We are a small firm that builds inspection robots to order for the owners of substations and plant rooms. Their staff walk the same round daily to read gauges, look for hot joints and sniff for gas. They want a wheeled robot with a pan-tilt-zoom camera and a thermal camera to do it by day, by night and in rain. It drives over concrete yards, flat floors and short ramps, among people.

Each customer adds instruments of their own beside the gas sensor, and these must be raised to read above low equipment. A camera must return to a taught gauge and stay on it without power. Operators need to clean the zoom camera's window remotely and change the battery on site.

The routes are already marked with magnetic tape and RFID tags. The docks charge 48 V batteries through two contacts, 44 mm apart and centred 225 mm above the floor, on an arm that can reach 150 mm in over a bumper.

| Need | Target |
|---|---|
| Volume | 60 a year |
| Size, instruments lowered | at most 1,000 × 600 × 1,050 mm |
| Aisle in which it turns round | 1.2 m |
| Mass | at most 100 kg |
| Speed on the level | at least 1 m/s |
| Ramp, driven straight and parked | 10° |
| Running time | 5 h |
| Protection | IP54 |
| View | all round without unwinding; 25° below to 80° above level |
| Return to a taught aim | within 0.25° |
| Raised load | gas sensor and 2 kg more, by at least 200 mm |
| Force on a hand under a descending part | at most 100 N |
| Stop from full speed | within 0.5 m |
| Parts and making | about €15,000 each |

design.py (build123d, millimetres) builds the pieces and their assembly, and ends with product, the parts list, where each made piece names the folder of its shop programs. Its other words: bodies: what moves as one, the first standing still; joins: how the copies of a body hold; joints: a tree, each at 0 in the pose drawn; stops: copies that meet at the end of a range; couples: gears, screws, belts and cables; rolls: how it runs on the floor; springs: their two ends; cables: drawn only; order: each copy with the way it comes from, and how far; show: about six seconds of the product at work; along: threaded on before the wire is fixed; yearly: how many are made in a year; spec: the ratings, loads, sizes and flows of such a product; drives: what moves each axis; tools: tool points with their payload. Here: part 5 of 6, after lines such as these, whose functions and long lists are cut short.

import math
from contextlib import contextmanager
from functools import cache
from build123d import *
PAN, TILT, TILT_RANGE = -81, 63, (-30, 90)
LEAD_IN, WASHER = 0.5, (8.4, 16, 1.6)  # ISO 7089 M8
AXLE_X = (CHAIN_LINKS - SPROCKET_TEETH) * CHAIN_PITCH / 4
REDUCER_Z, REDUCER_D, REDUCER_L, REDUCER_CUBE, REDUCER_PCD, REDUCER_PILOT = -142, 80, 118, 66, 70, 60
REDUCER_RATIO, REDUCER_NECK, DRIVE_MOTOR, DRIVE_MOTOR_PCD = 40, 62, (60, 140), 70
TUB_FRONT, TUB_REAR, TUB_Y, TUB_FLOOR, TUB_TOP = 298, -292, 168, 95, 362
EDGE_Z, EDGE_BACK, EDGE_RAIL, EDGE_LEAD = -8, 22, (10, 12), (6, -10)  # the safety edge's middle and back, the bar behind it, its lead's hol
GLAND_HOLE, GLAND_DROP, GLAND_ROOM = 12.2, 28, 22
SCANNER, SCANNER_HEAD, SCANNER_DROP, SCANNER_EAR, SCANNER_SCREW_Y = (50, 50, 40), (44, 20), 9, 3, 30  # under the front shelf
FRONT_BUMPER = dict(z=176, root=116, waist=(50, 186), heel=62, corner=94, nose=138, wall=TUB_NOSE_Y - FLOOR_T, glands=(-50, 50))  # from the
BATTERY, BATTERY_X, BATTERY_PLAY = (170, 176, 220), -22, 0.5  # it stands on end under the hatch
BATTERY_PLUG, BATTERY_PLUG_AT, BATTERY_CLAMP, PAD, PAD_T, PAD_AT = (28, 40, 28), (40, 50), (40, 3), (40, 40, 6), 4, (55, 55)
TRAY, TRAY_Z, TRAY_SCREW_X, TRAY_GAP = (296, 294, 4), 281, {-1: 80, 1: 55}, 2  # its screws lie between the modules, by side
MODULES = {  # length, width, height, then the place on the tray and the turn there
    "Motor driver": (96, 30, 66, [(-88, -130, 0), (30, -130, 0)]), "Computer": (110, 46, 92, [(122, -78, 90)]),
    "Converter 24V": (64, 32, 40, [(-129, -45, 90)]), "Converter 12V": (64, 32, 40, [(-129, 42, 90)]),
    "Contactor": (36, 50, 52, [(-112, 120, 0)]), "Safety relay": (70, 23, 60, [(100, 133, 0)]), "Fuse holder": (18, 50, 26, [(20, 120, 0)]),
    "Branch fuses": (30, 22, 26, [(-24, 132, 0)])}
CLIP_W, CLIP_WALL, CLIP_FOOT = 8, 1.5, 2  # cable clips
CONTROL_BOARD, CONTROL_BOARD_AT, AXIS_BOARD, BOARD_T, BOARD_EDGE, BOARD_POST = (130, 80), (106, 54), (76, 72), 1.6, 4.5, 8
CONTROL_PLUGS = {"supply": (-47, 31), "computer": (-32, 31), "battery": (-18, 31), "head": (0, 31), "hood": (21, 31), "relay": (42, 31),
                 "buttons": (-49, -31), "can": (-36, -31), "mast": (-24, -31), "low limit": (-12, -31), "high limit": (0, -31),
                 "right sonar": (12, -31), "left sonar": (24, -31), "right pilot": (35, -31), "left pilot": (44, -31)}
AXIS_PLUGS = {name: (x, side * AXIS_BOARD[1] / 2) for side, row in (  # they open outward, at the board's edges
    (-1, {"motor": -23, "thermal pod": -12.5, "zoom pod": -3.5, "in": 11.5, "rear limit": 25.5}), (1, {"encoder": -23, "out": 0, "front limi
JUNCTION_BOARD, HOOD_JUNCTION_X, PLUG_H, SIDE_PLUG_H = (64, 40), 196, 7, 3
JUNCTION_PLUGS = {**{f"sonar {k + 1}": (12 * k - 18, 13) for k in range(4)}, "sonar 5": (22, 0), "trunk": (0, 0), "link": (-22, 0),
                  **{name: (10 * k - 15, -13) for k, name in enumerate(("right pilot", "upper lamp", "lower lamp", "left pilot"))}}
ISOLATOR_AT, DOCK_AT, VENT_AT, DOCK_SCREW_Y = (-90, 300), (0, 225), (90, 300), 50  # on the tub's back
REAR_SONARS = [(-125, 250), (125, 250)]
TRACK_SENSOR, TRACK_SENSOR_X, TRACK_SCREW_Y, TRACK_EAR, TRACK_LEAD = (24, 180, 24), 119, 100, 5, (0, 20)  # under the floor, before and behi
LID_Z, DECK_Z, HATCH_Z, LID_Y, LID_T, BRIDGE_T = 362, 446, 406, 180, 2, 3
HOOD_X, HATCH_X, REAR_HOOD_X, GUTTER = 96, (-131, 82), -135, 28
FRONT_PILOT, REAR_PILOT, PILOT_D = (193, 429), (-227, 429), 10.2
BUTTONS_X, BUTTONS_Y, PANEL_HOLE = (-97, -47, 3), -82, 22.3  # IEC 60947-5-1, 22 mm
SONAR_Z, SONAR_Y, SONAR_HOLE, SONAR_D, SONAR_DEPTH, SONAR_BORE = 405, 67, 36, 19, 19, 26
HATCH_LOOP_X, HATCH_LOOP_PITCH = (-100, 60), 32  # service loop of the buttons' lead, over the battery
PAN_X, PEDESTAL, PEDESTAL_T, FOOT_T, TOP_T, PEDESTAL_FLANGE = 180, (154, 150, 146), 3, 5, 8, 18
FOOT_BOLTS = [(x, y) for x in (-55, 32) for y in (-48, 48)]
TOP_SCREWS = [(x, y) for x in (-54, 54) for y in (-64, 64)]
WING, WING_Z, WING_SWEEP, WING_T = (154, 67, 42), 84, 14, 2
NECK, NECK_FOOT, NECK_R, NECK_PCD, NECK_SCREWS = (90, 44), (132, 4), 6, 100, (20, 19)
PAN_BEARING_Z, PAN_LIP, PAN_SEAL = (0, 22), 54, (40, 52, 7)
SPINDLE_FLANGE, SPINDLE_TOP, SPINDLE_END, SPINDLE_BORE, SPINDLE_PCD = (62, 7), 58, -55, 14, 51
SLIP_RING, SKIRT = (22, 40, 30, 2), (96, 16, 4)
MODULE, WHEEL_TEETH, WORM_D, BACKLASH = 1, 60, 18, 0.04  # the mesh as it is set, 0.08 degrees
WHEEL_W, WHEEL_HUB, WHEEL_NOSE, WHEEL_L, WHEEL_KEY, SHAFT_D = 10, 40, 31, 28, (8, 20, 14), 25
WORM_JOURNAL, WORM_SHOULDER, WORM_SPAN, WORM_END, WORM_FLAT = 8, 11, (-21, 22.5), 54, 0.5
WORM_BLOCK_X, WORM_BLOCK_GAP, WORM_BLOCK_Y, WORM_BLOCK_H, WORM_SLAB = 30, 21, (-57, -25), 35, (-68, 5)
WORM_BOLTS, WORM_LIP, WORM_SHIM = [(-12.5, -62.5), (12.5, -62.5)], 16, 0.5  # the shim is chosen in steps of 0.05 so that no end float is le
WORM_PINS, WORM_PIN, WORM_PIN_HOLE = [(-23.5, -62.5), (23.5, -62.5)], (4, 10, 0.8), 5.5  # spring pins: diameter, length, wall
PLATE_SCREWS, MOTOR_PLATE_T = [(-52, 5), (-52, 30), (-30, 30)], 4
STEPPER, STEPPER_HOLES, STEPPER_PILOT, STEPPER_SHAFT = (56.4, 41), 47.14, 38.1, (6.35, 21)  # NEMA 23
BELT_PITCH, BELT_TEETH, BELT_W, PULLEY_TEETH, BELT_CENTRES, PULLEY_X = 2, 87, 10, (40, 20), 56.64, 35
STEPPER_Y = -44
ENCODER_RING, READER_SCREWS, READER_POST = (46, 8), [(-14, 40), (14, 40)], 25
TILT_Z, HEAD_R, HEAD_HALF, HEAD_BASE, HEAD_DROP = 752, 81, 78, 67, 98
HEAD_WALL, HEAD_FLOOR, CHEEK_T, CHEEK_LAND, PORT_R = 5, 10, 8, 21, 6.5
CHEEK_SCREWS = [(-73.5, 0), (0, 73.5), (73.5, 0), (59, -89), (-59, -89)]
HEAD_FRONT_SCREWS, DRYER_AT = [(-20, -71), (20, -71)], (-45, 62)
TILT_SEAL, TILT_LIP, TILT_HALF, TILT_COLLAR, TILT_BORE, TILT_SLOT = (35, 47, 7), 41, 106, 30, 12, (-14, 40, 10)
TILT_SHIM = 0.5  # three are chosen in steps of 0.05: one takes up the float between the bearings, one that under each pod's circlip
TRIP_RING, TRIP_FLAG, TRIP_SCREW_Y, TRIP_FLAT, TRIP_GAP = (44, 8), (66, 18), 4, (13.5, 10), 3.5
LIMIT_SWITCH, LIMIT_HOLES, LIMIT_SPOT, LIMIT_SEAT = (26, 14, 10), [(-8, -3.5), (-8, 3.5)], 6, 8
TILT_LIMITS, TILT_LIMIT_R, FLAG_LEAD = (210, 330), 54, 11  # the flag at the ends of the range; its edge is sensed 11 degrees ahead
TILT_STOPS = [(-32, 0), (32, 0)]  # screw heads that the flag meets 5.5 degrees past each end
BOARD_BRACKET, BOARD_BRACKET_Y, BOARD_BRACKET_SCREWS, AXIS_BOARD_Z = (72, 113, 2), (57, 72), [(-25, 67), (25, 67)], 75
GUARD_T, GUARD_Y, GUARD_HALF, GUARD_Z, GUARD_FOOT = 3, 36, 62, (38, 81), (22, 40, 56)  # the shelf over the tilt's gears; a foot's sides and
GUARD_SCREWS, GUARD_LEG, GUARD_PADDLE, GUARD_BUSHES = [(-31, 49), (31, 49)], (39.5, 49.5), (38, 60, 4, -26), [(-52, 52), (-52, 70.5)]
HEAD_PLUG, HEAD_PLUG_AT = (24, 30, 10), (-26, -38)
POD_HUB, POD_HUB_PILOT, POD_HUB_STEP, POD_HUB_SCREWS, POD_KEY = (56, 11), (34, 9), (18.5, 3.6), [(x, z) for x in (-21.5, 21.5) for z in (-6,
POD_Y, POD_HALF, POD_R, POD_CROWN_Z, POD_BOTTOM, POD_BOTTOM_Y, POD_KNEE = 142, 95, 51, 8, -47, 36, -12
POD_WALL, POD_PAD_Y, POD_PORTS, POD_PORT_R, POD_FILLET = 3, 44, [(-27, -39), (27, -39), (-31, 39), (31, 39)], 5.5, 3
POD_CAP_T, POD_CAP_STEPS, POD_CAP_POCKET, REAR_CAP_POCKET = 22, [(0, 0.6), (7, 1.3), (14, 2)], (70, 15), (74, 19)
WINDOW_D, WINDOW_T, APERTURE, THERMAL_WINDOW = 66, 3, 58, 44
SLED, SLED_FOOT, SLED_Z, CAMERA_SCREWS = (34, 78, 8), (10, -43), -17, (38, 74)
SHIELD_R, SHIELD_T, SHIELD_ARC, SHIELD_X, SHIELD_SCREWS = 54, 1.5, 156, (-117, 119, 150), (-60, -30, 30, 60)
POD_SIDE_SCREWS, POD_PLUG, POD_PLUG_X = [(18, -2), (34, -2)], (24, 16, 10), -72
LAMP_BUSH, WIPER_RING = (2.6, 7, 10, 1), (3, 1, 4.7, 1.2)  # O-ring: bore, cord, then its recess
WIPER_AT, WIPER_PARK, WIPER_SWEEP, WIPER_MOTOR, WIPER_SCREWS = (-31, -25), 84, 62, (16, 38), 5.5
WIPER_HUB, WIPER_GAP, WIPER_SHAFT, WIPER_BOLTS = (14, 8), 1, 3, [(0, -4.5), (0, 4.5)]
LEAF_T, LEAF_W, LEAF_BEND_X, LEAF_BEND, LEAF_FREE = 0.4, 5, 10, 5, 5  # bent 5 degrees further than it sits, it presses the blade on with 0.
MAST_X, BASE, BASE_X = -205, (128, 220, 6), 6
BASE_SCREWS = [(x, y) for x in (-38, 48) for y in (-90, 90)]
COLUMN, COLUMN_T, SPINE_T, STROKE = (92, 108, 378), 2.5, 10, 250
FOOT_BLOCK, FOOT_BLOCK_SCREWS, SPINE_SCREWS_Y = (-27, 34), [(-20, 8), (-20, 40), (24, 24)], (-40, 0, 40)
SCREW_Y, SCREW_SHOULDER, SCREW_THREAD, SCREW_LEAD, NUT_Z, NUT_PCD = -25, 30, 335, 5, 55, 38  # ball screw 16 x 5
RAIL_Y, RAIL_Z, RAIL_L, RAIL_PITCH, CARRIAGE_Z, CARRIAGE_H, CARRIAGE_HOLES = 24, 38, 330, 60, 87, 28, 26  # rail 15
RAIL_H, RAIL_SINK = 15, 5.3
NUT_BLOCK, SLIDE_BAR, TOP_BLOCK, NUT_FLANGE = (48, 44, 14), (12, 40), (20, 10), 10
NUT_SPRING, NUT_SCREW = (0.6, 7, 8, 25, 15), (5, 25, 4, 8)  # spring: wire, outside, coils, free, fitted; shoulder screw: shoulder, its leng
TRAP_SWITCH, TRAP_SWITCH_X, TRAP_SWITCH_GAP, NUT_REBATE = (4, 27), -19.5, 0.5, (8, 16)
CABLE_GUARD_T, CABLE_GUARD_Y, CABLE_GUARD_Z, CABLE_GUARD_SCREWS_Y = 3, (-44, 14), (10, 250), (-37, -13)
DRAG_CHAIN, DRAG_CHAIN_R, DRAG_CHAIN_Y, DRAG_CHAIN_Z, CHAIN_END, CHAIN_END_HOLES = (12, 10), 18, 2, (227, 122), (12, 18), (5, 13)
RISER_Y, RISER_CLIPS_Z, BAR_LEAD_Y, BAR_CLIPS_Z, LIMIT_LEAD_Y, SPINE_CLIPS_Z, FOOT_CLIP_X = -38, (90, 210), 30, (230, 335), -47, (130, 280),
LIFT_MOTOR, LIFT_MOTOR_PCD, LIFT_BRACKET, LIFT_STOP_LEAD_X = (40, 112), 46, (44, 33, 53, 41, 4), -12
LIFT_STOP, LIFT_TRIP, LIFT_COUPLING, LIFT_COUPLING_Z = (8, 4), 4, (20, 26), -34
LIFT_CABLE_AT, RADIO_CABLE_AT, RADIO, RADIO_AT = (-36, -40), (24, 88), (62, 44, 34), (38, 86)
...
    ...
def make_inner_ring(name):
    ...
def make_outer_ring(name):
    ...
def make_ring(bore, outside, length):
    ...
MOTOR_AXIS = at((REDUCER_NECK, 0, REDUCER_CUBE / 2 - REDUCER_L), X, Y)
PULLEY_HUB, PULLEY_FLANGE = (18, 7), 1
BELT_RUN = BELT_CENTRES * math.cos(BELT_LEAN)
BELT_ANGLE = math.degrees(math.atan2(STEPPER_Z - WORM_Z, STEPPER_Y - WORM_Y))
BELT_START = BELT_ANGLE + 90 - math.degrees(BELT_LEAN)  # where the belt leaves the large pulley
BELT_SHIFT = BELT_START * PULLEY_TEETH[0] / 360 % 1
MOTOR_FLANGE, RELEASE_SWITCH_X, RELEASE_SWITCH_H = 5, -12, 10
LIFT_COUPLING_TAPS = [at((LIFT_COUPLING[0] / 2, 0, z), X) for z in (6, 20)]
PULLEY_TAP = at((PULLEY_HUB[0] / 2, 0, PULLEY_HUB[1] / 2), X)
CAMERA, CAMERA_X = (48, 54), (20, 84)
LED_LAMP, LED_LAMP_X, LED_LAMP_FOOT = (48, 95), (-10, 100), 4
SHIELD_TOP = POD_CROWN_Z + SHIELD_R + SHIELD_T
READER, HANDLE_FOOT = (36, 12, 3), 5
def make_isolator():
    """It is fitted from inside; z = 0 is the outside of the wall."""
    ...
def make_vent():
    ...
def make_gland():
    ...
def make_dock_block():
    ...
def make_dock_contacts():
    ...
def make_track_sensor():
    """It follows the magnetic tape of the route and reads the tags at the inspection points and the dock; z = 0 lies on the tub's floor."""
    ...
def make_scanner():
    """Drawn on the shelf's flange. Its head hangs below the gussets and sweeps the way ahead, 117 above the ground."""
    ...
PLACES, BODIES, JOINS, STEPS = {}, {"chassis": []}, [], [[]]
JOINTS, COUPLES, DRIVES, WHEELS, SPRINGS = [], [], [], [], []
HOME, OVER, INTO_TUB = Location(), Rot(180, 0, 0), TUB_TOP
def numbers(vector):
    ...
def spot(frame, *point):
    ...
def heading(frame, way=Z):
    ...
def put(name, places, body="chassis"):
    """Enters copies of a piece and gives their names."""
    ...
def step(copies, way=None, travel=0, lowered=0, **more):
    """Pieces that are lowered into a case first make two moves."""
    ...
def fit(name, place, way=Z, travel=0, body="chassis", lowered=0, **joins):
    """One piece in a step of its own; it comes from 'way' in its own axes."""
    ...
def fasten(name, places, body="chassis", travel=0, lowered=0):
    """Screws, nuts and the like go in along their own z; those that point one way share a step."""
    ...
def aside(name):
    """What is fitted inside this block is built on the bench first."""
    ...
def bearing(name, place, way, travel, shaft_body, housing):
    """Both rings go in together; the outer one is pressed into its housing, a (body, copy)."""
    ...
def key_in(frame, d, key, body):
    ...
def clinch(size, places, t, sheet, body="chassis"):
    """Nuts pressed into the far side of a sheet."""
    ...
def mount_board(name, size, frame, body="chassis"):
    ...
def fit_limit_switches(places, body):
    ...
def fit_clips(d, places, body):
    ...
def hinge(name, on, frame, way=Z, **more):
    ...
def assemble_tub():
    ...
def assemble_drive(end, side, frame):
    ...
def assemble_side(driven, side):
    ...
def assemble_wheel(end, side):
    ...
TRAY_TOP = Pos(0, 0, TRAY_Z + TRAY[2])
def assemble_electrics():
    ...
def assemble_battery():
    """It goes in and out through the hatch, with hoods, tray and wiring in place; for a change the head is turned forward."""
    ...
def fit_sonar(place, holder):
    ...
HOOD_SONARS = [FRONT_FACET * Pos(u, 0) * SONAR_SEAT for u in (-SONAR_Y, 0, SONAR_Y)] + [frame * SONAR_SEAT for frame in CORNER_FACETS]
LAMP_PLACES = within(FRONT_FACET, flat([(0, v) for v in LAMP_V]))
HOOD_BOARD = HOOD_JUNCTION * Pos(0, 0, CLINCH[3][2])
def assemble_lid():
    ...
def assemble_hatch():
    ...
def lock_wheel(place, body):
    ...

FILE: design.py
def assemble_worm_drive(axis, seat, frame, wheel, wheel_angle, body):
    """Worm, stepper, belt and encoder reader on the seat's face at frame; the wheel is there already, turned by wheel_angle."""
    worm_body, motor_body, pitch = f"{axis} worm", f"{axis} motor", 360 / PULLEY_TEETH[0]
    line, motor = frame * WORM_AXIS, frame * STEPPER_PLACE
    worm_frame = line * Rot(0, 0, round(-WHEEL_TEETH * wheel_angle / pitch) * pitch)
    rotor_frame = motor * Rot(0, 0, BELT_START + (BELT_RUN / BELT_PITCH - BELT_SHIFT) * 360 / PULLEY_TEETH[1])
    with aside(f"{axis} worm unit"):
        bracket = fit("Worm bracket", frame, body=body)
        rings = [bearing("608", line * Pos(0, 0, WORM_SPAN[0] - WORM_BEARING[2]), Z, 65, worm_body, (body, bracket))]
        worm = fit("Worm", worm_frame, Z, 65, worm_body)
        rings += [bearing("608", line * Pos(0, 0, WORM_SPAN[1]), Z, 35, worm_body, (body, bracket))]
        JOINS.extend([inner, worm, "press"] for inner, _ in rings)
        fit("Worm shim", line * Pos(0, 0, WORM_BLOCK_X - WORM_SHIM), Z, 30, body)
        fit("Stepper plate", frame * at((WORM_BLOCK_X, 0, 0), X, Y), Z, 30, body)
        fasten("Countersunk screw M4x10", within(frame, deeper(PLATE_TAPS, -MOTOR_PLATE_T)), body)
    step([f"@{axis} worm unit"], heading(frame, -Y), 60)
    fasten("Cap screw M5x12", within(frame, flat(WORM_BOLTS, WORM_SLAB[1])), body)
    JOINS.extend([pin, other, "press"] for pin in fasten("Spring pin 4x10", within(frame, flat(WORM_PINS, WORM_SLAB[1])), body) for other in (bracket, seat))
    parts = put("Stepper", [motor], body) + put("Stepper rotor", [rotor_frame], motor_body)
    step(parts, heading(motor, -Z), 25)
    fasten("Cap screw M4x10", within(motor, flipped(deeper(STEPPER_BOLTS, MOTOR_FLANGE))), body)
    pulleys = []
    for name, place, shaft_d, on in (("Worm pulley", worm_frame * Pos(0, 0, PULLEY_X), WORM_JOURNAL, worm_body), ("Motor pulley", rotor_frame * Pos(0, 0, PULLEY_X - WORM_BLOCK_X), STEPPER_SHAFT[0], motor_body)):
        pulleys.append(fit(name, place, Z, 22, on))
        fasten("Set screw M3x5", deeper([place * PULLEY_TAP], (PULLEY_HUB[0] - shaft_d) / 2 + WORM_FLAT - 5), on)
    belt = put("Belt", [line * Rot(0, 0, BELT_ANGLE) * Pos(0, 0, PULLEY_X + PULLEY_HUB[1] + PULLEY_FLANGE + 0.5)], body)
    step(belt, in_place="wound")
    fasten("Standoff M3x25", within(frame, flat(READER_SCREWS)), body, 10)
    fit("Encoder reader", frame * Pos(0, 0, READER_POST), Y, 15, body)
    fasten("Button screw M3x8", within(frame, flat(READER_SCREWS, READER_POST + READER[2])), body)
    hinge(worm_body, body, line)
    hinge(motor_body, body, motor)
    COUPLES.append({"follows": worm_body, "drive": axis, "ratio": WHEEL_TEETH * (1 if axis == "pan" else -1), "between": [worm, wheel]})
    COUPLES.append({"follows": motor_body, "drive": worm_body, "ratio": PULLEY_TEETH[0] / PULLEY_TEETH[1], "between": pulleys[::-1], "belt": belt[0]})
    return parts


NECK_FRAME, TOP_FRAME = PEDESTAL_FRAME * Pos(0, 0, PEDESTAL[2]), PEDESTAL_FRAME * Pos(0, 0, WALL_TOP)
SPINDLE_FRAME = NECK_FRAME * Rot(0, 0, PAN)
HEAD_FRAME = Pos(PAN_X, 0, TILT_Z) * Rot(0, 0, PAN)
CHEEKS = {s: HEAD_FRAME * at((0, s * LAND_Y, 0), Y * -s, X * s) for s in SIDES}
TILT_FRAME = HEAD_FRAME * Rot(0, -TILT, 0)
PODS = {s: TILT_FRAME * Pos(0, s * POD_Y, 0) for s in SIDES}
POD_FRONT, POD_REAR = at((POD_HALF, 0, 0), X, Y), at((-POD_HALF, 0, 0), -X, -Y)
PAN_FRAME = TOP_FRAME * PAN_UNIT


def assemble_pedestal():
    with aside("pedestal"):
        foot = fit("Pedestal foot", PEDESTAL_FRAME)
        shell = fit("Pedestal shell", PEDESTAL_FRAME, Z, 20, weld=foot)
        clinch(5, within(PEDESTAL_FRAME, flat(TOP_SCREWS, WALL_TOP)), PEDESTAL_T, shell)
        front = fit("Pedestal front", PEDESTAL_FRAME, X, 20, weld=shell)
        JOINS.append([front, foot, "weld"])
        for frame in within(PEDESTAL_FRAME, WINGS):
            wing = fit("Wing", frame, Y, 15, weld=shell)
            JOINS.append([fit("Wing plate", frame * Pos(0, 0, WING[2] / 2 - WING_T), Z, 15, weld=wing), shell, "weld"])
            fit("Cable bush", frame * at((WING_CABLE_X, -PEDESTAL_T, 0), -Y), Z, 30, lowered=PEDESTAL[2], press=shell)
            fit_sonar(frame * WING_SONAR, wing)
        for place in within(PEDESTAL_FRAME, PEDESTAL_SONARS):
            fit_sonar(place, front)
    step(["@pedestal"], Z, 20)
    fasten("Cap screw M6x16", within(PEDESTAL_FRAME, flat(FOOT_BOLTS, FOOT_T)))
    mount_board("Junction board", JUNCTION_BOARD, PEDESTAL_FRAME * PEDESTAL_JUNCTION)

def assemble_pan():
    station = lambda z: SPINDLE_FRAME * Pos(0, 0, z)
    with aside("pan board"):
        bracket = fit("Board bracket", PAN_FRAME)
        clinch(3, within(PAN_FRAME * PAN_BOARD, flat(board_holes(AXIS_BOARD))), BOARD_BRACKET[2], bracket)
        mount_board("Axis board", AXIS_BOARD, PAN_FRAME * PAN_BOARD)
    with aside("pan unit"):
        neck = fit("Neck", NECK_FRAME)
        rings = [bearing("7007", station(PAN_BEARING_Z[1]), -Z, 40, "pan", ("chassis", neck))]
        fit("Pan seal", NECK_FRAME * Pos(0, 0, NECK[1]) * OVER, -Z, 10, press=neck)
        spindle = fit("Spindle", SPINDLE_FRAME, Z, 105, "pan")  # a tube anvil in the neck's open bore backs the upper inner ring
        fit("Neck spacer", NECK_FRAME * Pos(0, 0, PAN_BEARING[2]), -Z, 80)
        rings += [bearing("7007", station(PAN_BEARING_Z[0]), -Z, 72, "pan", ("chassis", neck))]  # a sleeve presses both its rings, while the nest backs the neck and the spindle's flange
        JOINS.extend([inner, spindle, "press"] for inner, _ in rings)
        fasten("Button screw M4x6", within(NECK_FRAME, NECK_TAPS))
        top = fit("Pedestal top", TOP_FRAME, -Z, 60)
        fasten("Countersunk screw M6x20", within(TOP_FRAME, flipped(NECK_BOLTS)))
        fit("Spindle spacer", station(-TOP_T), -Z, 60, "pan")
        key_in(SPINDLE_FRAME, SHAFT_D, SPINDLE_KEY, "pan")
        wheel = fit("Worm wheel", station(-TOP_T) * OVER, Z, 50, "pan")
        lock_wheel(station(-TOP_T) * OVER, "pan")
        fit("Encoder ring", station(PAN_NUT_Z), -Z, 22, "pan")
        fit("Spindle nut", station(PAN_NUT_Z) * OVER, Z, 14, "pan")
        motor = assemble_worm_drive("pan", top, PAN_FRAME, wheel, 90 - PAN, "chassis")
        capsule = put("Slip ring", [station(SPINDLE_TOP)], "pan") + put("Slip ring hub", [station(SPINDLE_TOP)])
        step(capsule, Z, 35)
        JOINS.append([capsule[0], spindle, "glue"])  # bedded in silicone
        step(["@pan board"], heading(PAN_FRAME, Y), 40)
        fasten("Button screw M3x6", within(PAN_FRAME, flat(BOARD_BRACKET_SCREWS, BOARD_BRACKET[2])))
    step(["@pan unit"], Z, 120)  # its two leads from the tub are plugged in while it is held over the pedestal, and then lie in a loop on the foot
    fasten("Countersunk screw M5x16", within(NECK_FRAME, flat(TOP_SCREWS)))
    fit("Rain skirt", station(SPINDLE_TOP), Z, 20, "pan")
    head = fit("Head body", HEAD_FRAME, Z, 20, "pan")
    fasten("Cap screw M5x20", within(HEAD_FRAME * Pos(0, 0, HEAD_FLOOR - HEAD_DROP), SPINDLE_BOLTS), "pan")
    fasten("Button screw M4x6", within(HEAD_FRAME, HEAD_FRONT_TAPS), "pan")
    fit("Dryer", HEAD_FRAME * at((*DRYER_AT, -HEAD_DROP), -Z), Z, 11, "pan")
    fit("Head plug", HEAD_FRAME * HEAD_PLUG_PLACE, -Y, 60, "pan", glue=head)
    hinge("pan", "chassis", NECK_FRAME)
    DRIVES.append({"joint": "pan", "by": motor, "rated": 8, "peak": 20, "speed": 60})


def assemble_cheek(side):
    cheek = fit("Cheek", CHEEKS[side], body="pan")
    inner, _ = bearing("6005", CHEEKS[side] * Pos(0, 0, -TILT_BEARING[2]), Z, 15, "tilt", ("pan", cheek))
    fit("Cheek cord", CHEEKS[side] * CHEEK_SEAL, -Z, 20, "pan")
    return cheek, inner


def assemble_tilt():
    frame = TILT_FRAME * at((0, 0, 0), Y, Z)
    with aside("tilt shaft"):
        shaft = fit("Tilt shaft", frame, body="tilt")
        fit("Encoder ring", frame * Pos(0, 0, COLLAR_Y[1]), Z, 85, "tilt", glue=shaft)
        key_in(frame, SHAFT_D, TILT_KEYS[0], "tilt")
        wheel = fit("Worm wheel", frame * Pos(0, 0, LAND_Y) * OVER, -Z, 75, "tilt")
        lock_wheel(frame * Pos(0, 0, LAND_Y) * OVER, "tilt")
        ring = frame * Rot(0, 0, TILT_LIMITS[0]) * Pos(0, 0, COLLAR_Y[0])
        fit("Trip ring", ring, -Z, 55, "tilt")
        fasten("Set screw M4x8", deeper([ring * TRIP_TAP], TRIP_RING[0] / 2 - TRIP_FLAT[0] - 8), "tilt")
    with aside("gear guard"):
        guard = fit("Gear guard", CHEEKS[1], body="pan")
        for place in within(CHEEKS[1], GUARD_BUSH_PLACES):
            fit("Cable bush", place, Z, 10, "pan", press=guard)
        fit_limit_switches(within(CHEEKS[1], LIMIT_PLACES), "pan")
        fit_clips(4, [CHEEKS[1] * GUARD_CLIP], "pan")
    with aside("tilt drive"):  # all that is electric sits on this cheek, and is plugged in and tied on the bench; only the slip ring's plug is mated in the head
        cheeks = {1: assemble_cheek(1)}
        JOINS.append([cheeks[1][1], shaft, "press"])  # the seal isn't in yet, so a sleeve backs the inner ring
        step(["@tilt shaft"], heading(CHEEKS[1]), 50)
        motor = assemble_worm_drive("tilt", cheeks[1][0], CHEEKS[1], wheel, 90 + TILT, "pan")
        step(["@gear guard"], heading(CHEEKS[1], Y), 90)
        fasten("Cap screw M4x10", within(CHEEKS[1], flat(GUARD_SCREWS, GUARD_T)), "pan")
        mount_board("Axis board", AXIS_BOARD, CHEEKS[1] * TILT_BOARD, "pan")
        fit("Tilt shim", frame * Pos(0, 0, -LAND_Y), -Z, 55, "tilt")
    with aside("stop cheek"):
        cheeks[-1] = assemble_cheek(-1)
        fasten("Cap screw M5x12", within(CHEEKS[-1], flat(TILT_STOPS)), "pan")
    for side, group in ((1, "tilt drive"), (-1, "stop cheek")):
        step([f"@{group}"], heading(CHEEKS[side], -Z), 180)
        fasten("Countersunk screw M4x16", within(CHEEKS[side], flipped(flat(CHEEK_SCREWS, -CHEEK_LAND))), "pan")
        fit("Tilt seal", CHEEKS[side] * Pos(0, 0, -CHEEK_LAND), -Z, 40, "pan", press=cheeks[side][0])
    for key in TILT_KEYS[1:]:
        key_in(frame, SHAFT_D, key, "tilt")
    hinge("tilt", "pan", HEAD_FRAME, -Y, range=[TILT_RANGE[0] - TILT, TILT_RANGE[1] - TILT])
    DRIVES.append({"joint": "tilt", "by": motor, "rated": 12, "peak": 20, "speed": 30})


def assemble_wiper(frame):
    axis = frame * WIPER_PLACE * Rot(0, 0, WIPER_PARK)
    fit("Wiper O-ring", frame * WIPER_PLACE * Pos(0, 0, WIPER_RING[3] / 2 - WIPER_FACE), -Z, 22, "tilt")
    parts = put("Wiper motor", deeper([frame * WIPER_PLACE], WIPER_FACE), "tilt") + put("Wiper shaft", deeper([axis], WIPER_FACE), "wiper")
    step(parts, heading(frame, -Z), 30)
    fasten("Cap screw M2x6", within(frame * WIPER_PLACE, deeper(WIPER_TAPS, 2.2)), "tilt")
    hub = axis * Pos(0, 0, WIPER_GAP)
    fit("Wiper hub", hub, Z, 10, "wiper")
    fasten("Set screw M3x6", [hub * WIPER_TAP], "wiper")
    with aside("wiper"):
        arm = fit("Wiper arm", axis, body="wiper")
        fit("Wiper blade", axis, -Z, 5, "wiper", snap=arm)
    step(["@wiper"], heading(frame), 10)
    fasten("Cap screw M2x6", within(axis, flat(WIPER_BOLTS, LEAF_Z + LEAF_T)), "wiper")
    hinge("wiper", "tilt", axis, -Z, range=[0, WIPER_SWEEP])
    DRIVES.append({"joint": "wiper", "by": parts, "rated": 0.15, "peak": 0.4, "speed": 120})


def assemble_pod(side, kind):
    pod, front = PODS[side], PODS[side] * POD_FRONT
    glass, hub = front * Pos(0, POD_CROWN_Z, POD_CAP_T - WINDOW_T), TILT_FRAME * at((0, side * (POD_Y - POD_R), 0), Y * side, Z)
    with aside(f"{kind} sled"):
        cap = fit(f"{kind} cap", front, body="tilt")
        fit("Pod cord", front, -Z, 5, "tilt")
        if kind == "Zoom":
            fit("Glass window", glass, Z, 10, "tilt", glue=cap)
            assemble_wiper(front)
        else:
            ring = fit("Window ring", glass, Z, 10, "tilt", glue=cap)
            fit("Germanium window", glass * Pos(0, 0, 2), Z, 10, "tilt", glue=ring)
        fit("Camera sled", pod, -X, 10, "tilt")
        fasten("Cap screw M3x16", within(pod, SLED_BOLTS), "tilt")
        fit(f"{kind} camera", pod, -X, 30, "tilt")
        fasten("Button screw M3x12", within(pod, deeper(CAMERA_TAPS, -SLED[2])), "tilt")
    with aside(f"{kind} back"):
        fit("Rear cap", pod * POD_REAR, body="tilt")
        fit("Pod cord", pod * POD_REAR, -Z, 5, "tilt")
    with aside(f"{kind} pod"):
        tube = pod * Rot(0, 0, 90 - 90 * side)
        body = fit("Pod body", tube, body="tilt")
        fasten("Button screw M3x6", within(tube, POD_SIDE_TAPS), "tilt")
        fit("Pod hub", hub, -Z, 12, "tilt")
        fasten("Cap screw M4x12", within(hub, flipped(flat(POD_HUB_BOLTS, 5 - POD_HUB[1]))), "tilt")
        step([f"@{kind} sled"], heading(front), 85)
        fasten("Countersunk screw M4x30", within(front, flat(POD_PORTS, POD_CAP_T)), "tilt")
        fit("Pod plug", pod * POD_PLUG_PLACE, -X, 40, "tilt", glue=body)
        fit("Sunshield", pod * Pos(0, 0, POD_CROWN_Z), Z, 60, "tilt")
        screws = within(pod, deeper(SHIELD_TAPS, -SHIELD_T))
        fasten("Button screw M4x6", screws[3:] if kind == "Zoom" else screws, "tilt")
        fit("Lamp bush" if kind == "Zoom" else "Blind bush", pod * Pos(0, 0, SHIELD_TOP), Z, 15, "tilt", press=body)
        if kind == "Zoom":
            fit("LED lamp", pod, Z, 10, "tilt")
            fasten("Button screw M4x10", deeper(screws[:2], -LED_LAMP_FOOT), "tilt")
    step([f"@{kind} pod"], heading(hub), 40)
    for name, y in (("Tilt shim", POD_CLIP_Y - TILT_SHIM), ("Shaft circlip 25", POD_CLIP_Y)):  # with angled pliers through the pod's open back, where its lead is then plugged in
        ring = put(name, [TILT_FRAME * at((0, side * y, 0), Y * side, X)], "tilt")
        step(ring, path=[numbers(heading(hub) * (TILT_HALF - y + 1)), numbers(heading(pod * POD_REAR) * (POD_HALF + 20))])
    fasten("Set screw M4x12", deeper([hub * POD_HUB_TAP], 0.5), "tilt")
    step([f"@{kind} back"], heading(pod * POD_REAR), 30)
    fasten("Countersunk screw M4x30", within(pod * POD_REAR, flat(POD_PORTS, POD_CAP_T)), "tilt")


def assemble_lift():
    m, axis = MAST_FRAME, MAST_FRAME * SCREW_AXIS
    station = lambda z: axis * Pos(0, 0, z)
    with aside("ball screw"):
        parts = put("Ball screw", [station(SCREW_SHOULDER)], "lift screw") + put("Ball nut", [station(NUT_Z)], "lift")
        step(parts)
        carrier = fit("Nut block", m, Z, 320, "lift")
        fit("Trap switch", m * TRAP_PLACE, Z, 50, "lift", glue=carrier)
        seats = within(m, deeper(NUT_BOLTS, -NUT_FLANGE))
        for spring, seat in zip(fasten("Nut spring", seats, "lift", 10), seats):
            SPRINGS.append({"copy": spring, "from": ["lift", numbers(spot(seat))], "to": ["lift", numbers(spot(seat, 0, 0, NUT_SPRING[4]))]})
        fasten("Shoulder screw", within(m, NUT_BOLTS), "lift", 35)
    with aside("spine"):
        fit("Spine", m)
        step(put("Rail", [m]) + put("Carriage", [m], "lift"), -X, 20)
        screws = within(m, deeper(RAIL_BOLTS, RAIL_SINK - RAIL_H))
        fasten("Cap screw M4x16", screws[2:])
        step(put("Cap screw M4x16", screws[:2]), -X, 30, aside={"Carriage-1": [0, 0, 1.25 * RAIL_PITCH]})
        fit_limit_switches(within(m, LIFT_LIMITS), "chassis")
        fit_clips(2, within(m, SPINE_CLIPS), "chassis")
    with aside("sleeve"):
        front = fit("Sleeve front", m, body="lift")
        fit("Top cap", m * Pos(0, 0, SLEEVE_Z[1]), Z, 10, "lift", weld=front)
        fit("Sleeve back", m, -X, 30, "lift")
        fasten("Button screw M3x5", within(m, SLEEVE_BOLTS), "lift")
        for name, place, screws in (("Front bar", FRONT_BAR_PLACE, FRONT_BAR_SCREWS), ("Front cover", FRONT_COVER_PLACE, FRONT_COVER_SCREWS)):
            fit(name, m * place, Z, 10, "lift")
            fasten("Cap screw M3x12", within(m * place, flat(screws, 9)), "lift")
        fit("Blanking plug", m * PLUG_PLACE, Z, 8, "lift")
        fasten("Button screw M4x6", within(m, flat(INSTRUMENT_SCREWS, SLEEVE_Z[1] + TOP_CAP_T)), "lift")
        fasten("Side cover", within(m, SIDE_COVERS), "lift", 10)
        fasten("Cap screw M3x12", within(m, deeper(SIDE_COVER_BOLTS, -SIDE_COVER_GRIP)), "lift")
        fit("Breather", m * SIDE_COVERS[0] * BREATHER_TAP, Z, 8, "lift")
        fit("Sensor mount", m * Pos(0, 0, SLEEVE_Z[1] - MOUNT_H), -Z, 10, "lift")
        top = m * Pos(0, 0, SLEEVE_Z[1] - MOUNT_H)
        step(put("Gas sensor", [top], "lift") + put("Probe", [top * Pos(SENSOR_X[1] - 7, -SLEEVE_Y)], "lift"), -Z, 10)
        fasten("Countersunk screw M5x45", within(m, flat(SENSOR_BOLTS, SLEEVE_Z[1] + TOP_CAP_T)), "lift")
    with aside("mast"):
        foot = fit("Foot block", m)
        rings = [bearing("6001", station(SCREW_SHOULDER - k * FIXED_BEARING[2]), Z, 25, "lift screw", ("chassis", foot)) for k in (2, 1)]
        fit("Bore circlip 28", station(SCREW_SHOULDER), Z, 8)
        fit("Rubber stop", m * Pos(sum(BAR_X) / 2, RAIL_Y, FOOT_BLOCK[1]) * OVER, -Z, 5, glue=foot)
        fit_clips(4, [m * FOOT_CLIP], "chassis")
        step(["@ball screw"], Z, 60)
        fit("Ball screw spacer", station(LOCK_NUT_Z), -Z, 40, "lift screw")
        fit("Ball screw nut", station(LOCK_NUT_Z) * OVER, Z, 38, "lift screw")
        step(["@spine"], X, 40)
        fasten("Countersunk screw M5x20", within(m, deeper(BRACE_TAPS, -SPINE_T)))
        fit("Base plate", m, -Z, 25)
        fasten("Countersunk screw M6x16", within(m, deeper(SPINE_FOOT_TAPS + flipped(flat(FOOT_BLOCK_SCREWS)), -BASE[2])))
        top = fit("Top block", m, Z, 15)
        fasten("Countersunk screw M5x20", within(m, deeper(TOP_BLOCK_TAPS, -SPINE_T)))
        rings += [bearing("6000", station(SCREW_TOP), Z, 12, "lift screw", ("chassis", top))]
        JOINS.extend([inner, parts[0], "press"] for inner, _ in rings)
        fit("Shaft circlip 10", station(SCREW_TOP + FREE_BEARING[2]), Z, 6, "lift screw")
        fit("Rubber stop", station(TOP_BLOCK_Z[0]) * Pos(19, 0), -Z, 5, glue=top)
        fit("Slide bar", m, -X, 20, "lift")
        fasten("Cap screw M4x30", within(m, deeper(CARRIAGE_BOLTS, BAR_X[0] - CARRIAGE_X)), "lift")
        fit_clips(4, within(m, BAR_CLIPS), "lift")
        fasten("Standoff M3x12", within(m, deeper(CHAIN_END_BOLTS[1], CHAIN_POST)), "lift")
        fit("Cable guard", m, -X, 20)
        fasten("Button screw M4x10", within(m, deeper(CABLE_GUARD_BOLTS, -CABLE_GUARD_T)))
        fit_clips(6, within(m, RISER_CLIPS), "chassis")
        for place, bolts, body in zip(CHAIN_ENDS, CHAIN_END_BOLTS, ("chassis", "lift")):
            fit("Chain end", m * place, Z, 15, body)
            fasten("Button screw M3x6", within(m, deeper(bolts, -CLIP_FOOT)), body)
        under = station(-BASE[2])
        fit("Lift coupling", station(LIFT_COUPLING_Z), -Z, 16, "lift screw")
        fit("Lift motor bracket", under, -Z, 35)
        fasten("Cap screw M4x8", within(under, flipped(flat(LIFT_BRACKET_SCREWS, -LIFT_BRACKET[4]))))  # these and the servo's are tightened once its shaft is centred in the coupling
        flange = under * Pos(0, 0, -LIFT_BRACKET[3])
        motor = put("Lift motor", [flange]) + put("Lift rotor", [flange], "lift screw")
        step(motor, -Z, 30)
        fasten("Cap screw M4x10", within(flange, flipped(deeper(LIFT_MOTOR_BOLTS, MOTOR_FLANGE))))
        for place, shaft in zip(LIFT_COUPLING_TAPS, (8, 10)):
            fasten("Set screw M4x6", deeper([station(LIFT_COUPLING_Z) * place], (LIFT_COUPLING[0] - shaft) / 2 + WORM_FLAT - 6), "lift screw")
        fit("Column cover", m, -X, 100)
        fasten("Countersunk screw M3x10", within(m, deeper(COLUMN_TAPS, -COLUMN_T)))
        fasten("Button screw M4x10", within(m, deeper(FOOT_TAPS, -COLUMN_T)))
        fasten("Button screw M3x5", within(m, COLUMN_PLUGS))
    step(["@mast"], Z, 170)
    fasten("Countersunk screw M6x16", within(m, flat(BASE_SCREWS)))
    fit("Radio", m * Pos(*RADIO_AT), Z, 10)
    fasten("Cap screw M4x20", within(m * Pos(*RADIO_AT), flat(RADIO_SCREWS, RADIO_FOOT)))
    step(["@sleeve"], Z, 330)
    fasten("Countersunk screw M6x16", within(m, deeper(BAR_TAPS, -TOP_CAP_T)), "lift")
    JOINTS.append({"name": "lift", "type": "slide", "on": "chassis", "moves": "lift", "at": numbers(spot(m, CARRIAGE_X, RAIL_Y, CARRIAGE_Z)), "axis": [0, 0, 1], "range": [0, STROKE]})
    hinge("lift screw", "chassis", axis)
    COUPLES.append({"follows": "lift screw", "drive": "lift", "ratio": -360 / SCREW_LEAD, "between": parts, "unit": True})
    DRIVES.append({"joint": "lift", "by": motor, "rated": 350, "peak": 1000, "speed": 50, "brake": True})


assemble_tub()
for corner in DRIVEN:
    assemble_side(*corner)
for corner, drive_frame in zip(DRIVEN, DRIVE_FRAMES):
    assemble_drive(*corner, drive_frame)
for corner in AXLES:
    assemble_wheel(*corner)
assemble_electrics()
assemble_lid()
assemble_battery()
assemble_hatch()
assemble_lift()
assemble_pedestal()
assemble_pan()
assemble_tilt()
assemble_pod(-1, "Zoom")
assemble_pod(1, "Thermal")


# ======== Cables ========
# 48 V, 40 A fuse: battery - fuse holder - isolator - contactor, 2 x 6 mm2. The dock's contacts feed the battery's charging port, whose diode leaves them dead.
# 48 V behind the contactor: a 30 A driver for each wheel motor (phases in one cable, brake and encoder in another); over a 10 A branch fuse the lift's servo, 8 A peak.
# 24 V, 6 A, converter fed ahead of the contactor over a 7.5 A branch fuse, never switched: safety relay, scanner, control board, and from there lamps, buttons, limit switches, gas sensor.
# The head has two rails, each with its own fuse on the control board and its own return, on 3 A plugs and on two slip ring ways a core:
# 24 V, 1 A, fused 1.6 A, never switched, for both axis boards; 24 V, 1.5 A, fused 2 A, behind a contact of the safety relay, for the two steppers' power stages.
# 12 V, 6 A, converter on the same branch fuse: computer, radio and, from the computer's ports, both track sensors.
# The tilt board makes 12 V for cameras, lamp and wiper, the control board for all sonars: no stop blinds the robot.
# Each axis board drives one stepper, 2 A, and reads its encoder; the tilt board, behind the slip ring, also switches the lamp and sends the wiper its pulses.
# CAN links the drivers, the lift's servo and the battery's gauge, which reports charge, current and whether the dock feeds it. RS-485, biased on the control board, links axis boards, sonars and gas sensor.
# Every sonar and lamp has its own socket: those of the front hood and the pedestal on a junction board, from which one lead runs on, those at the back on the control board.
# Each driver repeats its encoder to the safety relay, and takes its stop signal from it. The relay closes the contactor only while both brakes' hand releases are shut.
# The cameras' two Ethernet links run on past the tilt board, through the slip ring's two screened channels to the computer; in the head they are drawn within the supply leads
# The stop button ramps the wheels down at 20 N m a side, or at 30 from 0.15 m/s and less; after 0.5 s the relay drops the contactor and the steppers' 24 V, the brakes close and the worms hold, until it is reset by hand.
# A safety edge stops the wheels likewise but leaves the contactor in: while it is pressed, the relay lets them turn only away from it, and drops all if they don't.
# The relay holds the robot to 0.15 m/s in reverse, and forward whenever the scanner's field, 0.8 m deep, isn't clear. From there it stops in 10 mm, 50 ms of delay included, within the edge's 12.
# From 1.18 m/s it stops in 0.37 m with the scanner's 70 ms. On slopes the computer keeps to 0.5 m/s.
# The switch in the lift's nut block goes to the relay too, which then stops the servo and lets it run only upward:
# a lead runs from two of the relay's instant outputs to the servo's safe stop and downward inhibit inputs. The stop button stops the servo over the same lead.
# The leads in the pods are cut 100 longer than they are drawn, for fitting; the ties that bundle the leads aren't drawn
CABLES = []
POWER, SIGNAL, EARTH = "orange rubber", "black rubber", "green rubber"


def cable(d, finish, *runs):
    """Each run is a body and the corners that the cable rounds on it; between two runs it hangs free."""
    through = []
    for body, *corners in runs:
        corners = [Vector(p) for p in corners]
        ways = [(b - a).normalized() for a, b in zip(corners, corners[1:])]
        points = [(corners[0], ways[0])]
        for corner, before, after in zip(corners[1:], ways, ways[1:]):
            setback = 3.3 * d * tan(before.get_angle(after) / 2)
            points += [(corner - before * setback, before), (corner + after * setback, after)]
        through += [[body, [round(v, 1) for v in p], numbers(way)] for p, way in points + [(corners[-1], ways[-1])]]
    CABLES.append({"d": d, "finish": finish, "through": through})


def lay(d, finish, *corners):
    cable(d, finish, ("chassis", *corners))


def path(frame, *corners):
    return [spot(frame, *p) for p in corners]


def above(point, z):
    return Vector(*tuple(point)[:2], z)


def arch(d, finish, start, z, end, *by):
    """Up from one socket, along at a height, and down into another."""
    lay(d, finish, start, above(start, z), *[above(p, z) for p in by], above(end, z), end)


def socket(name, x, y, height=None, copy=0):
    """A point on a module of the tray, on its top unless a height is given."""
    return spot(TRAY_TOP * module_places(name)[copy], x, y, height or MODULES[name][2])


def plug(board, name):
    frame, plugs = board
    return spot(frame, *plugs[name], BOARD_POST + BOARD_T + PLUG_H)


def side_plug(frame, name, reach):
    """A socket at an axis board's edge, and the point that its lead runs straight out to."""
    x, y = AXIS_PLUGS[name]
    return path(frame, *[(x, y + math.copysign(out, y), BOARD_POST + BOARD_T + SIDE_PLUG_H) for out in (0, reach)])


def lead_from(place, *depths):
    return [spot(place, 0, 0, -depth) for depth in depths]


def onto(end, z):
    return [above(end, z), end]


def on_battery(x, y):
    """A point on the sides of the battery's plug."""
    return Vector(BATTERY_X + BATTERY_PLUG_AT[0] + x, BATTERY_PLUG_AT[1] + y, BATTERY_TOP + BATTERY_PLUG[2] - 7)


CONTROL, HOOD_CARD, PEDESTAL_CARD = (TRAY_TOP * CONTROL_PLACE, CONTROL_PLUGS), (HOOD_BOARD, JUNCTION_PLUGS), (PEDESTAL_FRAME * PEDESTAL_JUNCTION, JUNCTION_PLUGS)
PAN_CARD, TILT_CARD = PAN_FRAME * PAN_BOARD, CHEEKS[1] * TILT_BOARD
LANE_Y = 118  # only the battery's own leads pass nearer to it, so that it lifts out freely

def wire_power():
    fuse, start = socket("Fuse holder", 2, 0), on_battery(4, BATTERY_PLUG[1] / 2)
    lay(8, POWER, start, *onto(fuse, start.Z))
    x, y, z = TUB_REAR + 22, ISOLATOR_AT[0] + 20.5, ISOLATOR_AT[1]
    fuse, contactor = socket("Fuse holder", 0, 16), socket("Contactor", -18, 14, 7)
    lay(8, POWER, (x, y, z + 8), (x, fuse.Y, z + 8), (x, fuse.Y, 366), *onto(fuse, 366))
    lay(8, POWER, (x, y, z - 8), (x, contactor.Y, z - 8), contactor)
    arch(6, POWER, socket("Contactor", -14, -17), 372, socket("Motor driver", -43, -7))
    start, end = socket("Contactor", -5, -17), socket("Motor driver", -43, -4, copy=1)
    arch(6, POWER, start, 381, end, (start.X, end.Y))
    for copy, s in enumerate(SIDES):
        x, face = s * AXLE_X + 12, s * (TUB_Y + REDUCER_Z + REDUCER_CUBE / 2 - REDUCER_L) - DRIVE_MOTOR[0] / 2
        for d, finish, height in ((7, POWER, 15), (5, SIGNAL, 27)):
            start = socket("Motor driver", 48 * s, -9.5, height, copy)
            lay(d, finish, start, (x, start.Y, start.Z), (x, face, start.Z))
    for height in (12, 20):
        lay(4, POWER, socket("Contactor", 18, 12, height), socket("Branch fuses", -15, 0, height))
    start, end = socket("Branch fuses", -10, -6), socket("Converter 12V", 24, 11)
    arch(4, POWER, start, 350, end, (end.X, start.Y))
    arch(4, POWER, socket("Converter 12V", -24, 11), 340, socket("Converter 24V", 24, 11))
    end, z = on_battery(-9, BATTERY_PLUG[1] / 2), DOCK_AT[1]
    lay(5, POWER, (TUB_REAR, 0, z), (-245, 0, z), (-245, 0, end.Z), (-245, 96, end.Z), (end.X, 96, end.Z), end)
    fuse, y = socket("Branch fuses", 10, -6), SCREW_Y + 5
    lay(5, POWER, *onto(fuse, 357)[::-1], (-146, fuse.Y, 357), (-146, y, 357), (MAST_X + LIFT_MOTOR[0] / 2, y, 357))
    start = socket("Converter 24V", 15, 6)
    arch(4, SIGNAL, start, 366, socket("Safety relay", -30, -8), (start.X, LANE_Y))
    start, end = socket("Converter 24V", -25, -13), plug(CONTROL, "supply")
    arch(4, SIGNAL, start, 357, end, (start.X, -LANE_Y), (end.X, -LANE_Y))
    start, end = socket("Converter 12V", -24, -7), socket("Computer", -46, 23, 72)
    lay(4, SIGNAL, *onto(start, end.Z)[::-1], (start.X, end.Y, end.Z), end)
    lug = socket("Converter 12V", *module_screws("Converter 12V")[0], 4.6)
    lay(2.5, EARTH, *lead_from(EARTH_PLACE, 8, 20), (REAR_HOOD_X - 20, 0, 330), *onto(lug, 312))  # bonds lid and mast to the tray; its ring lugs aren't drawn


def wire_stop_circuit():
    end = socket("Safety relay", -8, 7)
    lay(4, SIGNAL, *lead_from(STOP_PLACE, 40, 56), (-240, end.Y, 376), *onto(end, 376))
    (front, rear), runs = BUMPERS, []
    for frame, bumper in BUMPERS:
        back, y = bumper["nose"] - EDGE_BACK - EDGE_RAIL[0] - 1, bumper["glands"][0]
        runs.append(path(frame, (back, 0, EDGE_LEAD[1]), (back - 20, 0, EDGE_LEAD[1]), (55, y, -GLAND_DROP), (-34, y, -GLAND_DROP)))
    y, side = FRONT_BUMPER["glands"][1], SCANNER[1] / 2
    scanner = path(front[0], (44, side, -GLAND_DROP), (44, y, -GLAND_DROP), (-34, y, -GLAND_DROP))
    for run, end in ((runs[0], socket("Safety relay", 35, -5, 50)), (scanner, socket("Safety relay", 35, 5, 37))):
        lay(4, SIGNAL, *run, above(run[-1], end.Z), (run[-1].X, end.Y, end.Z), end)
    end, x = socket("Safety relay", -20, 11.5, 42), runs[1][-1].X
    lay(4, SIGNAL, *runs[1], above(runs[1][-1], end.Z), (x, end.Y + 14, end.Z), end + Y * 14, end)
    start, end = socket("Safety relay", -30, 11.5, 33), socket("Contactor", 0, 25, 33)
    lay(3, SIGNAL, start, start + Y * 12, end + Y * 12, end)
    start, end = socket("Motor driver", 43, -11), socket("Safety relay", -19, -5)
    arch(3, SIGNAL, start, 370, end, (end.X, start.Y))
    arch(3, SIGNAL, socket("Motor driver", 44, 0, copy=1), 375, socket("Safety relay", -13, -5))
    start, x = socket("Safety relay", -30, 11.5, 50), MAST_X + LIFT_STOP_LEAD_X
    out = start + Y * 12
    lay(3, SIGNAL, start, out, (x, out.Y, out.Z), (x, SCREW_Y + LIFT_MOTOR[0] / 2, out.Z))
    for frame, end, z in zip(DRIVE_FRAMES, (socket("Safety relay", 28, -2), socket("Safety relay", 4, -2)), (374, 380)):
        start = spot(frame * MOTOR_AXIS * OVER, RELEASE_SWITCH_X, 0, -DRIVE_MOTOR[1] - RELEASE_SWITCH_H)
        arch(2, SIGNAL, start, z, end, (start.X, end.Y))
    start = socket("Safety relay", -25, -11.5, 40)
    lay(4, SIGNAL, start, *onto(plug(CONTROL, "relay"), start.Z))


def wire_signals():
    start, end = socket("Computer", 55, 12, 45), plug(CONTROL, "computer")
    lay(4, SIGNAL, start, (start.X, end.Y, start.Z), *onto(end, start.Z))
    start = on_battery(BATTERY_PLUG[0] / 2, -14)
    lay(3, SIGNAL, start, *onto(plug(CONTROL, "battery"), start.Z))
    start, end = plug(CONTROL, "can"), socket("Motor driver", 48, 8, 37, 1)
    lay(3, SIGNAL, *onto(start, end.Z)[::-1], (end.X + 12, start.Y - 6, end.Z), end + X * 12, end)
    lay(3, SIGNAL, socket("Motor driver", -48, 0, 20, 1), socket("Motor driver", 48, 0, 20))
    start = socket("Motor driver", -48, 8, 45)
    lay(3, SIGNAL, start, (MAST_X, start.Y, start.Z), (MAST_X, SCREW_Y - LIFT_MOTOR[0] / 2, start.Z))
    ends = [plug(CONTROL, "buttons")] + [spot(p, x, 0, -36) for p in BUTTONS[::-1] for x in (4, -4)]
    (back, front), (first, second, last) = HATCH_LOOP_X, [BUTTONS_Y + k * HATCH_LOOP_PITCH for k in (2, 1, 0)]
    loop = [(back, first), (back, second), (front, second), (front, last)]  # it comes out with the hatch, which can then stand beside the wheels
    arch(3, SIGNAL, ends[0], 345, ends[1], (86, ends[0].Y), (86, first), *loop)
    for start, end in zip(ends[2::2], ends[3::2]):
        arch(3, SIGNAL, start, start.Z - 14, end)
    rear, front = [spot(place, *TRACK_LEAD, 5) for place in TRACK_PLACES]
    y, z = CRADLE_Y + 9, TRAY_Z - 16
    for run, x, end in (([rear, above(rear, z), (rear.X, y, z), (166, y, z), (166, -8, z)], 166, socket("Computer", 55, -6, 70)),
                        ([front, above(front, z - 40), (157, -8, z - 10)], 157, socket("Computer", 55, -6, 52))):
        lay(4, SIGNAL, *run, (x, -8, end.Z), (end.X, -8, end.Z), end)
    for s, side, sonar, pilot in zip(SIDES, ("right", "left"), on_back(*REAR_SONARS), on_slope([REAR_PILOT])):
        back = lead_from(sonar, 16, 42)
        for name, run, y, z in (("sonar", back + [above(back[1], 387)], 129, 387), ("pilot", lead_from(pilot, 16, 28) + [(-190, s * 134, 392)], 134, 392)):
            end = plug(CONTROL, f"{side} {name}")
            lay(2, SIGNAL, *run, (174, s * y, z), (174, end.Y, z), *onto(end, z))
    start, end = spot(MAST_FRAME, *RADIO_CABLE_AT, 0), socket("Computer", -46, 23, 79)
    lay(4, SIGNAL, start, above(start, 386), (-141, start.Y, 386), (-141, end.Y, end.Z), end)


def wire_hood():
    for k, place in zip((2, 3, 4, 1, 5), HOOD_SONARS):
        back = lead_from(place, 16, 30)
        lay(2, SIGNAL, *back, *onto(plug(HOOD_CARD, f"sonar {k}"), back[1].Z))
    leads = [lead_from(p * Pos(-SONAR_Y / 2, 0), 6, 13) for p in LAMP_PLACES] + [lead_from(p, 16, 28) for p in on_slope([FRONT_PILOT])]
    for name, back in zip(("upper lamp", "lower lamp", "right pilot", "left pilot"), leads):
        lay(2, SIGNAL, *back, *onto(plug(HOOD_CARD, name), min(back[1].Z, 412)))
    end = plug(HOOD_CARD, "trunk")
    arch(4, SIGNAL, plug(CONTROL, "hood"), 381, end, (end.X, 70))


def wire_lift():
    (x, y), local = LIFT_CABLE_AT, lambda *corners: path(MAST_FRAME, *corners)

    def from_tub(dx, dy, z, end, side=-1):
        """From a socket in the tub to under the mast's bush."""
        foot = spot(MAST_FRAME, x + dx, y + dy, 0)
        return [end, above(end, z), (end.X - 25 * (side > 0), side * LANE_Y, z), (foot.X, side * LANE_Y, z), above(foot, z)]

    for place, s, name in zip(LIFT_LIMITS, SIDES, ("low limit", "high limit")):
        out, side, z, floor = SPINE_X[0] - 3.5 + s, LIMIT_LEAD_Y + 1 - s, place.position.Z, FOOT_BLOCK[1] + clip_reach(4)[1]
        inside = local((x + 1.3 * s, y - 2.5, 16), (x + 1.3 * s, side, floor), (out, side, floor), (out, side - (s < 0), z), (out, SCREW_Y - LIMIT_SWITCH[1] / 2, z))
        lay(2, SIGNAL, *from_tub(1.3 * s, -2.5, 392 + 1.5 * s, plug(CONTROL, name)), *inside)
    (fixed, moving), link, top = [place.position for place in CHAIN_ENDS], CHAIN_END[0], SLEEVE_Z[1] - 3
    bar, sensor, trap = BAR_X[0] - clip_reach(4)[1], sum(SENSOR_X) / 2, TRAP_PLACE.position
    riser, loop = CHAIN_X - clip_reach(6)[1], NUT_BLOCK_Z[1] - 2.5
    for d, start, lane, clip, onward in (
            (4, from_tub(-1.4, 1.4, 386.5, plug(CONTROL, "mast")), CHAIN_X - 8.4, riser - 1,
             [(CHAIN_X - 8.4, moving.Y, 175), (bar, BAR_LEAD_Y, 210), (bar, BAR_LEAD_Y, top), (bar - 6, 0, top), (sensor, 0, top), (sensor, 0, SLEEVE_Z[1] - MOUNT_H)]),
            (2, from_tub(2.4, 1.4, 395, socket("Safety relay", 12, -9), 1), CHAIN_X - 5.2, riser + 2,
             [(CHAIN_X - 5.2, moving.Y, 160), (trap.X, 20, 160), (trap.X, 20, loop), (trap.X, trap.Y, loop), (trap.X, trap.Y, trap.Z + TRAP_SWITCH[1])])):
        rise = [start[-1] + Z * 80] + local((clip, RISER_Y, 60), (clip, RISER_Y, 262), (lane, fixed.Y, 262), (lane, fixed.Y, fixed.Z - link))
        cable(d, SIGNAL, ("chassis", *start, *rise), ("lift", *local((lane, moving.Y, moving.Z - link), *onward)))
    middle = CHAIN_X - DRAG_CHAIN[0] / 2
    cable(DRAG_CHAIN[1], "black plastic", ("chassis", *local((middle, fixed.Y, fixed.Z - link), (middle, fixed.Y, fixed.Z - link - 2))),
          ("lift", *local((middle, moving.Y, moving.Z - link - 2), (middle, moving.Y, moving.Z - link))))


def wire_pedestal():
    local = lambda *corners: path(PEDESTAL_FRAME, *corners)
    hub = spot(NECK_FRAME, 0, 0, SPINDLE_TOP - SLIP_RING[1] - 3)
    start, (end, out) = plug(CONTROL, "head"), side_plug(PAN_CARD, "in", 26)
    loop = local((-21, -4, 17), (-21, 60, 17), (-62, 60, 17), (-62, -62, 17), (16, -62, 17))
    lay(4, SIGNAL, *onto(start, 381)[::-1], above(loop[0], 381), *loop, above(loop[-1], out.Z), out, end)
    start, loop = socket("Computer", 50, -6), local((-28, 5, 23), (-28, 50, 23), (-55, 50, 23), (-55, -44, 23), (-8, -44, 23), (-8, -44, 70), (0, -2.1, 70))
    lay(4, SIGNAL, *onto(start, 402)[::-1], above(loop[0], 402), *loop, hub - Y * 2.1)
    start, out = side_plug(PAN_CARD, "out", 14)
    lay(4, SIGNAL, start, out, out - X * 25, *onto(hub + Y * 2.1, out.Z))
    back = spot(PAN_FRAME * STEPPER_PLACE, 0, 0, -STEPPER[1])
    lay(4, SIGNAL, *side_plug(PAN_CARD, "motor", 16), back - Y * 41, back)
    reader = spot(PAN_FRAME, 8, 30, READER_POST + 8)
    lay(2.5, SIGNAL, *side_plug(PAN_CARD, "encoder", 21), reader + Y * 49, reader)
    for k, place, wing in zip((1, 4), within(PEDESTAL_FRAME, PEDESTAL_SONARS), within(PEDESTAL_FRAME, WINGS)):
        run = [*lead_from(wing * WING_SONAR, 16, (WING_SONAR.position.X - WING_CABLE_X) / cos(WING_SWEEP)), spot(wing, WING_CABLE_X, -33, 0)]
        lay(2, SIGNAL, *run, above(run[-1], DECK_Z + 29), *onto(plug(PEDESTAL_CARD, f"sonar {k}"), DECK_Z + 29))
        run, end = lead_from(place, 16, 26), plug(PEDESTAL_CARD, f"sonar {2 + k // 4}")
        lay(2, SIGNAL, *run, above(run[-1], DECK_Z + 29), above(end + X * 29, DECK_Z + 29), *onto(end, DECK_Z + 29))
    hole = spot(PEDESTAL_FRAME, -33, -6, 32)
    lay(3, SIGNAL, *onto(plug(HOOD_CARD, "link"), 407)[::-1], above(hole, 407), hole, *onto(plug(PEDESTAL_CARD, "link"), hole.Z))


def wire_head():
    local = lambda *corners: path(CHEEKS[1], *corners)
    x, z, floor = HEAD_PLUG_AT[0], GUARD_CLIP.position.Z - clip_reach(4)[1], HEAD_FLOOR + 7 - HEAD_DROP
    cable(4, SIGNAL, ("pan", *local((0, -HEAD_DROP - SKIRT[2], LAND_Y), (0, floor, LAND_Y), (0, floor, z), (x + HEAD_PLUG[0] / 2, floor, z))))
    cable(4, SIGNAL, ("pan", *side_plug(TILT_CARD, "in", 17), *local((-53, 20, z), (-53, floor, z), (x - HEAD_PLUG[0] / 2, floor, z))))
    (x, z), back = GUARD_BUSHES[0], WORM_BLOCK_X - STEPPER[1]
    cable(4, SIGNAL, ("pan", *side_plug(TILT_CARD, "motor", 16), *local((x, STEPPER_Y, z), (back, STEPPER_Y, z))))
    cable(2.5, SIGNAL, ("pan", *side_plug(TILT_CARD, "encoder", 12), *local((48, 42, READER_POST + 8), (8, 42, READER_POST + 8))))
    for place, s, name in zip(within(CHEEKS[1], LIMIT_PLACES), (1, -1), ("rear limit", "front limit")):
        cable(2, SIGNAL, ("pan", *side_plug(TILT_CARD, name, 14), *path(place, (0, -s * 20, 8), (0, -s * LIMIT_SWITCH[1] / 2, 8))))
    for s, name in zip(SIDES, ("zoom pod", "thermal pod")):  # one lead and one socket for each pod; only the short bight between the guard's bush and the shaft moves
        y, pod, (x, z) = TILT_SLOT[0] + s * 6, PODS[s], GUARD_BUSHES[1]
        fixed = side_plug(TILT_CARD, name, 15)[:1] + local((x, GUARD_Y + BOARD_POST + BOARD_T + SIDE_PLUG_H, z - s * 2.2), (x, GUARD_Y - 8, z - s * 2.2))
        x, z = POD_PLUG_X + POD_PLUG[0] / 2, POD_PLUG_PLACE.position.Z + POD_PLUG[2] / 2
        inside = path(TILT_FRAME, (0, y, TILT_COLLAR / 2 + 4), (0, y, 0), (0, s * (POD_Y - 14), 0)) + path(pod, (x + 22, 0, z), (x, 0, z))
        cable(3.5, SIGNAL, ("pan", *fixed), ("tilt", *inside))
        top = lambda y, z: (POD_PLUG_X + 6, y, z)
        start = z + POD_PLUG[2] / 2
        cable(3.5, SIGNAL, ("tilt", *path(pod, top(0, start), top(0, POD_CROWN_Z), (CAMERA_X[0], 0, POD_CROWN_Z))))
        if s < 0:
            tail = POD_HALF + POD_CAP_T - WIPER_FACE - WIPER_MOTOR[1]
            cable(2.5, SIGNAL, ("tilt", *path(pod, top(-5, start), top(-5, -15), (-20, *WIPER_AT), (tail, *WIPER_AT))))
            cable(2.5, SIGNAL, ("tilt", *path(pod, top(5, start), top(5, 25), (0, 0, 25), (0, 0, SHIELD_TOP + 2))))


wire_power()
wire_stop_circuit()
wire_signals()
wire_hood()
wire_lift()
wire_pedestal()
wire_head()

if __name__ == "__main__":
    assembly = Compound(children=[
        *[place * make_tub_floor() for place in PLACES["Tub floor"]],  # Tub floor
        *[place * make_clinch_nut(4) for place in PLACES["Clinch nut M4"]],  # Clinch nut M4
        *[place * make_right_side() for place in PLACES["Right side"]],  # Right side
        *[place * make_clinch_nut(6) for place in PLACES["Clinch nut M6"]],  # Clinch nut M6
        *[place * make_axle_plate() for place in PLACES["Axle plate"]],  # Axle plate
        *[place * make_rear_axle_plate() for place in PLACES["Rear axle plate"]],  # Rear axle plate
        *[place * make_drive_bed() for place in PLACES["Drive bed"]],  # Drive bed
        *[place * make_rear_drive_bed() for place in PLACES["Rear drive bed"]],  # Rear drive bed
        *[place * make_cross_wall() for place in PLACES["Cross wall"]],  # Cross wall
        *[place * make_front_doubler() for place in PLACES["Front doubler"]],  # Front doubler
        *[place * make_rear_doubler() for place in PLACES["Rear doubler"]],  # Rear doubler
        *[place * make_cradle_wall() for place in PLACES["Cradle wall"]],  # Cradle wall
        *[place * make_left_side() for place in PLACES["Left side"]],  # Left side
        *[place * make_front_shelf() for place in PLACES["Front shelf"]],  # Front shelf
        *[place * make_shelf_gusset() for place in PLACES["Shelf gusset"]],  # Shelf gusset
        *[place * make_ring(*WASHER) for place in PLACES["Washer M8"]],  # Washer M8
        *[place * make_scanner() for place in PLACES["Scanner"]],  # Scanner
        *[place * make_front_edge_rail() for place in PLACES["Front edge rail"]],  # Front edge rail
        *[place * make_nyloc_nut() for place in PLACES["Nyloc nut M8"]],  # Nyloc nut M8
        *[place * make_front_safety_edge() for place in PLACES["Front safety edge"]],  # Front safety edge
        *[place * make_gland() for place in PLACES["Cable gland"]],  # Cable gland
        *[place * make_nut(12, 15, 2.8) for place in PLACES["Panel nut M12"]],  # Panel nut M12
        *[place * make_rear_shelf() for place in PLACES["Rear shelf"]],  # Rear shelf
        *[place * make_rear_edge_rail() for place in PLACES["Rear edge rail"]],  # Rear edge rail
        *[place * make_rear_safety_edge() for place in PLACES["Rear safety edge"]],  # Rear safety edge
        *[place * make_isolator() for place in PLACES["Isolator"]],  # Isolator
        *[place * make_nut(22, 27, 5) for place in PLACES["Panel nut M22"]],  # Panel nut M22
        *[place * make_vent() for place in PLACES["Vent"]],  # Vent
        *[place * make_dock_block() for place in PLACES["Dock block"]],  # Dock block
        *[place * make_dock_contacts() for place in PLACES["Dock contacts"]],  # Dock contacts
        *[place * make_track_sensor() for place in PLACES["Track sensor"]],  # Track sensor
        *[place * make_axle() for place in PLACES["Axle"]],  # Axle
        *[place * make_idler_axle() for place in PLACES["Idler axle"]],  # Idler axle
        *[place * make_inner_ring("6205") for place in PLACES["Bearing 6205 inner ring"]],  # Bearing 6205 inner ring
        *[place * make_outer_ring("6205") for place in PLACES["Bearing 6205 outer ring"]],  # Bearing 6205 outer ring
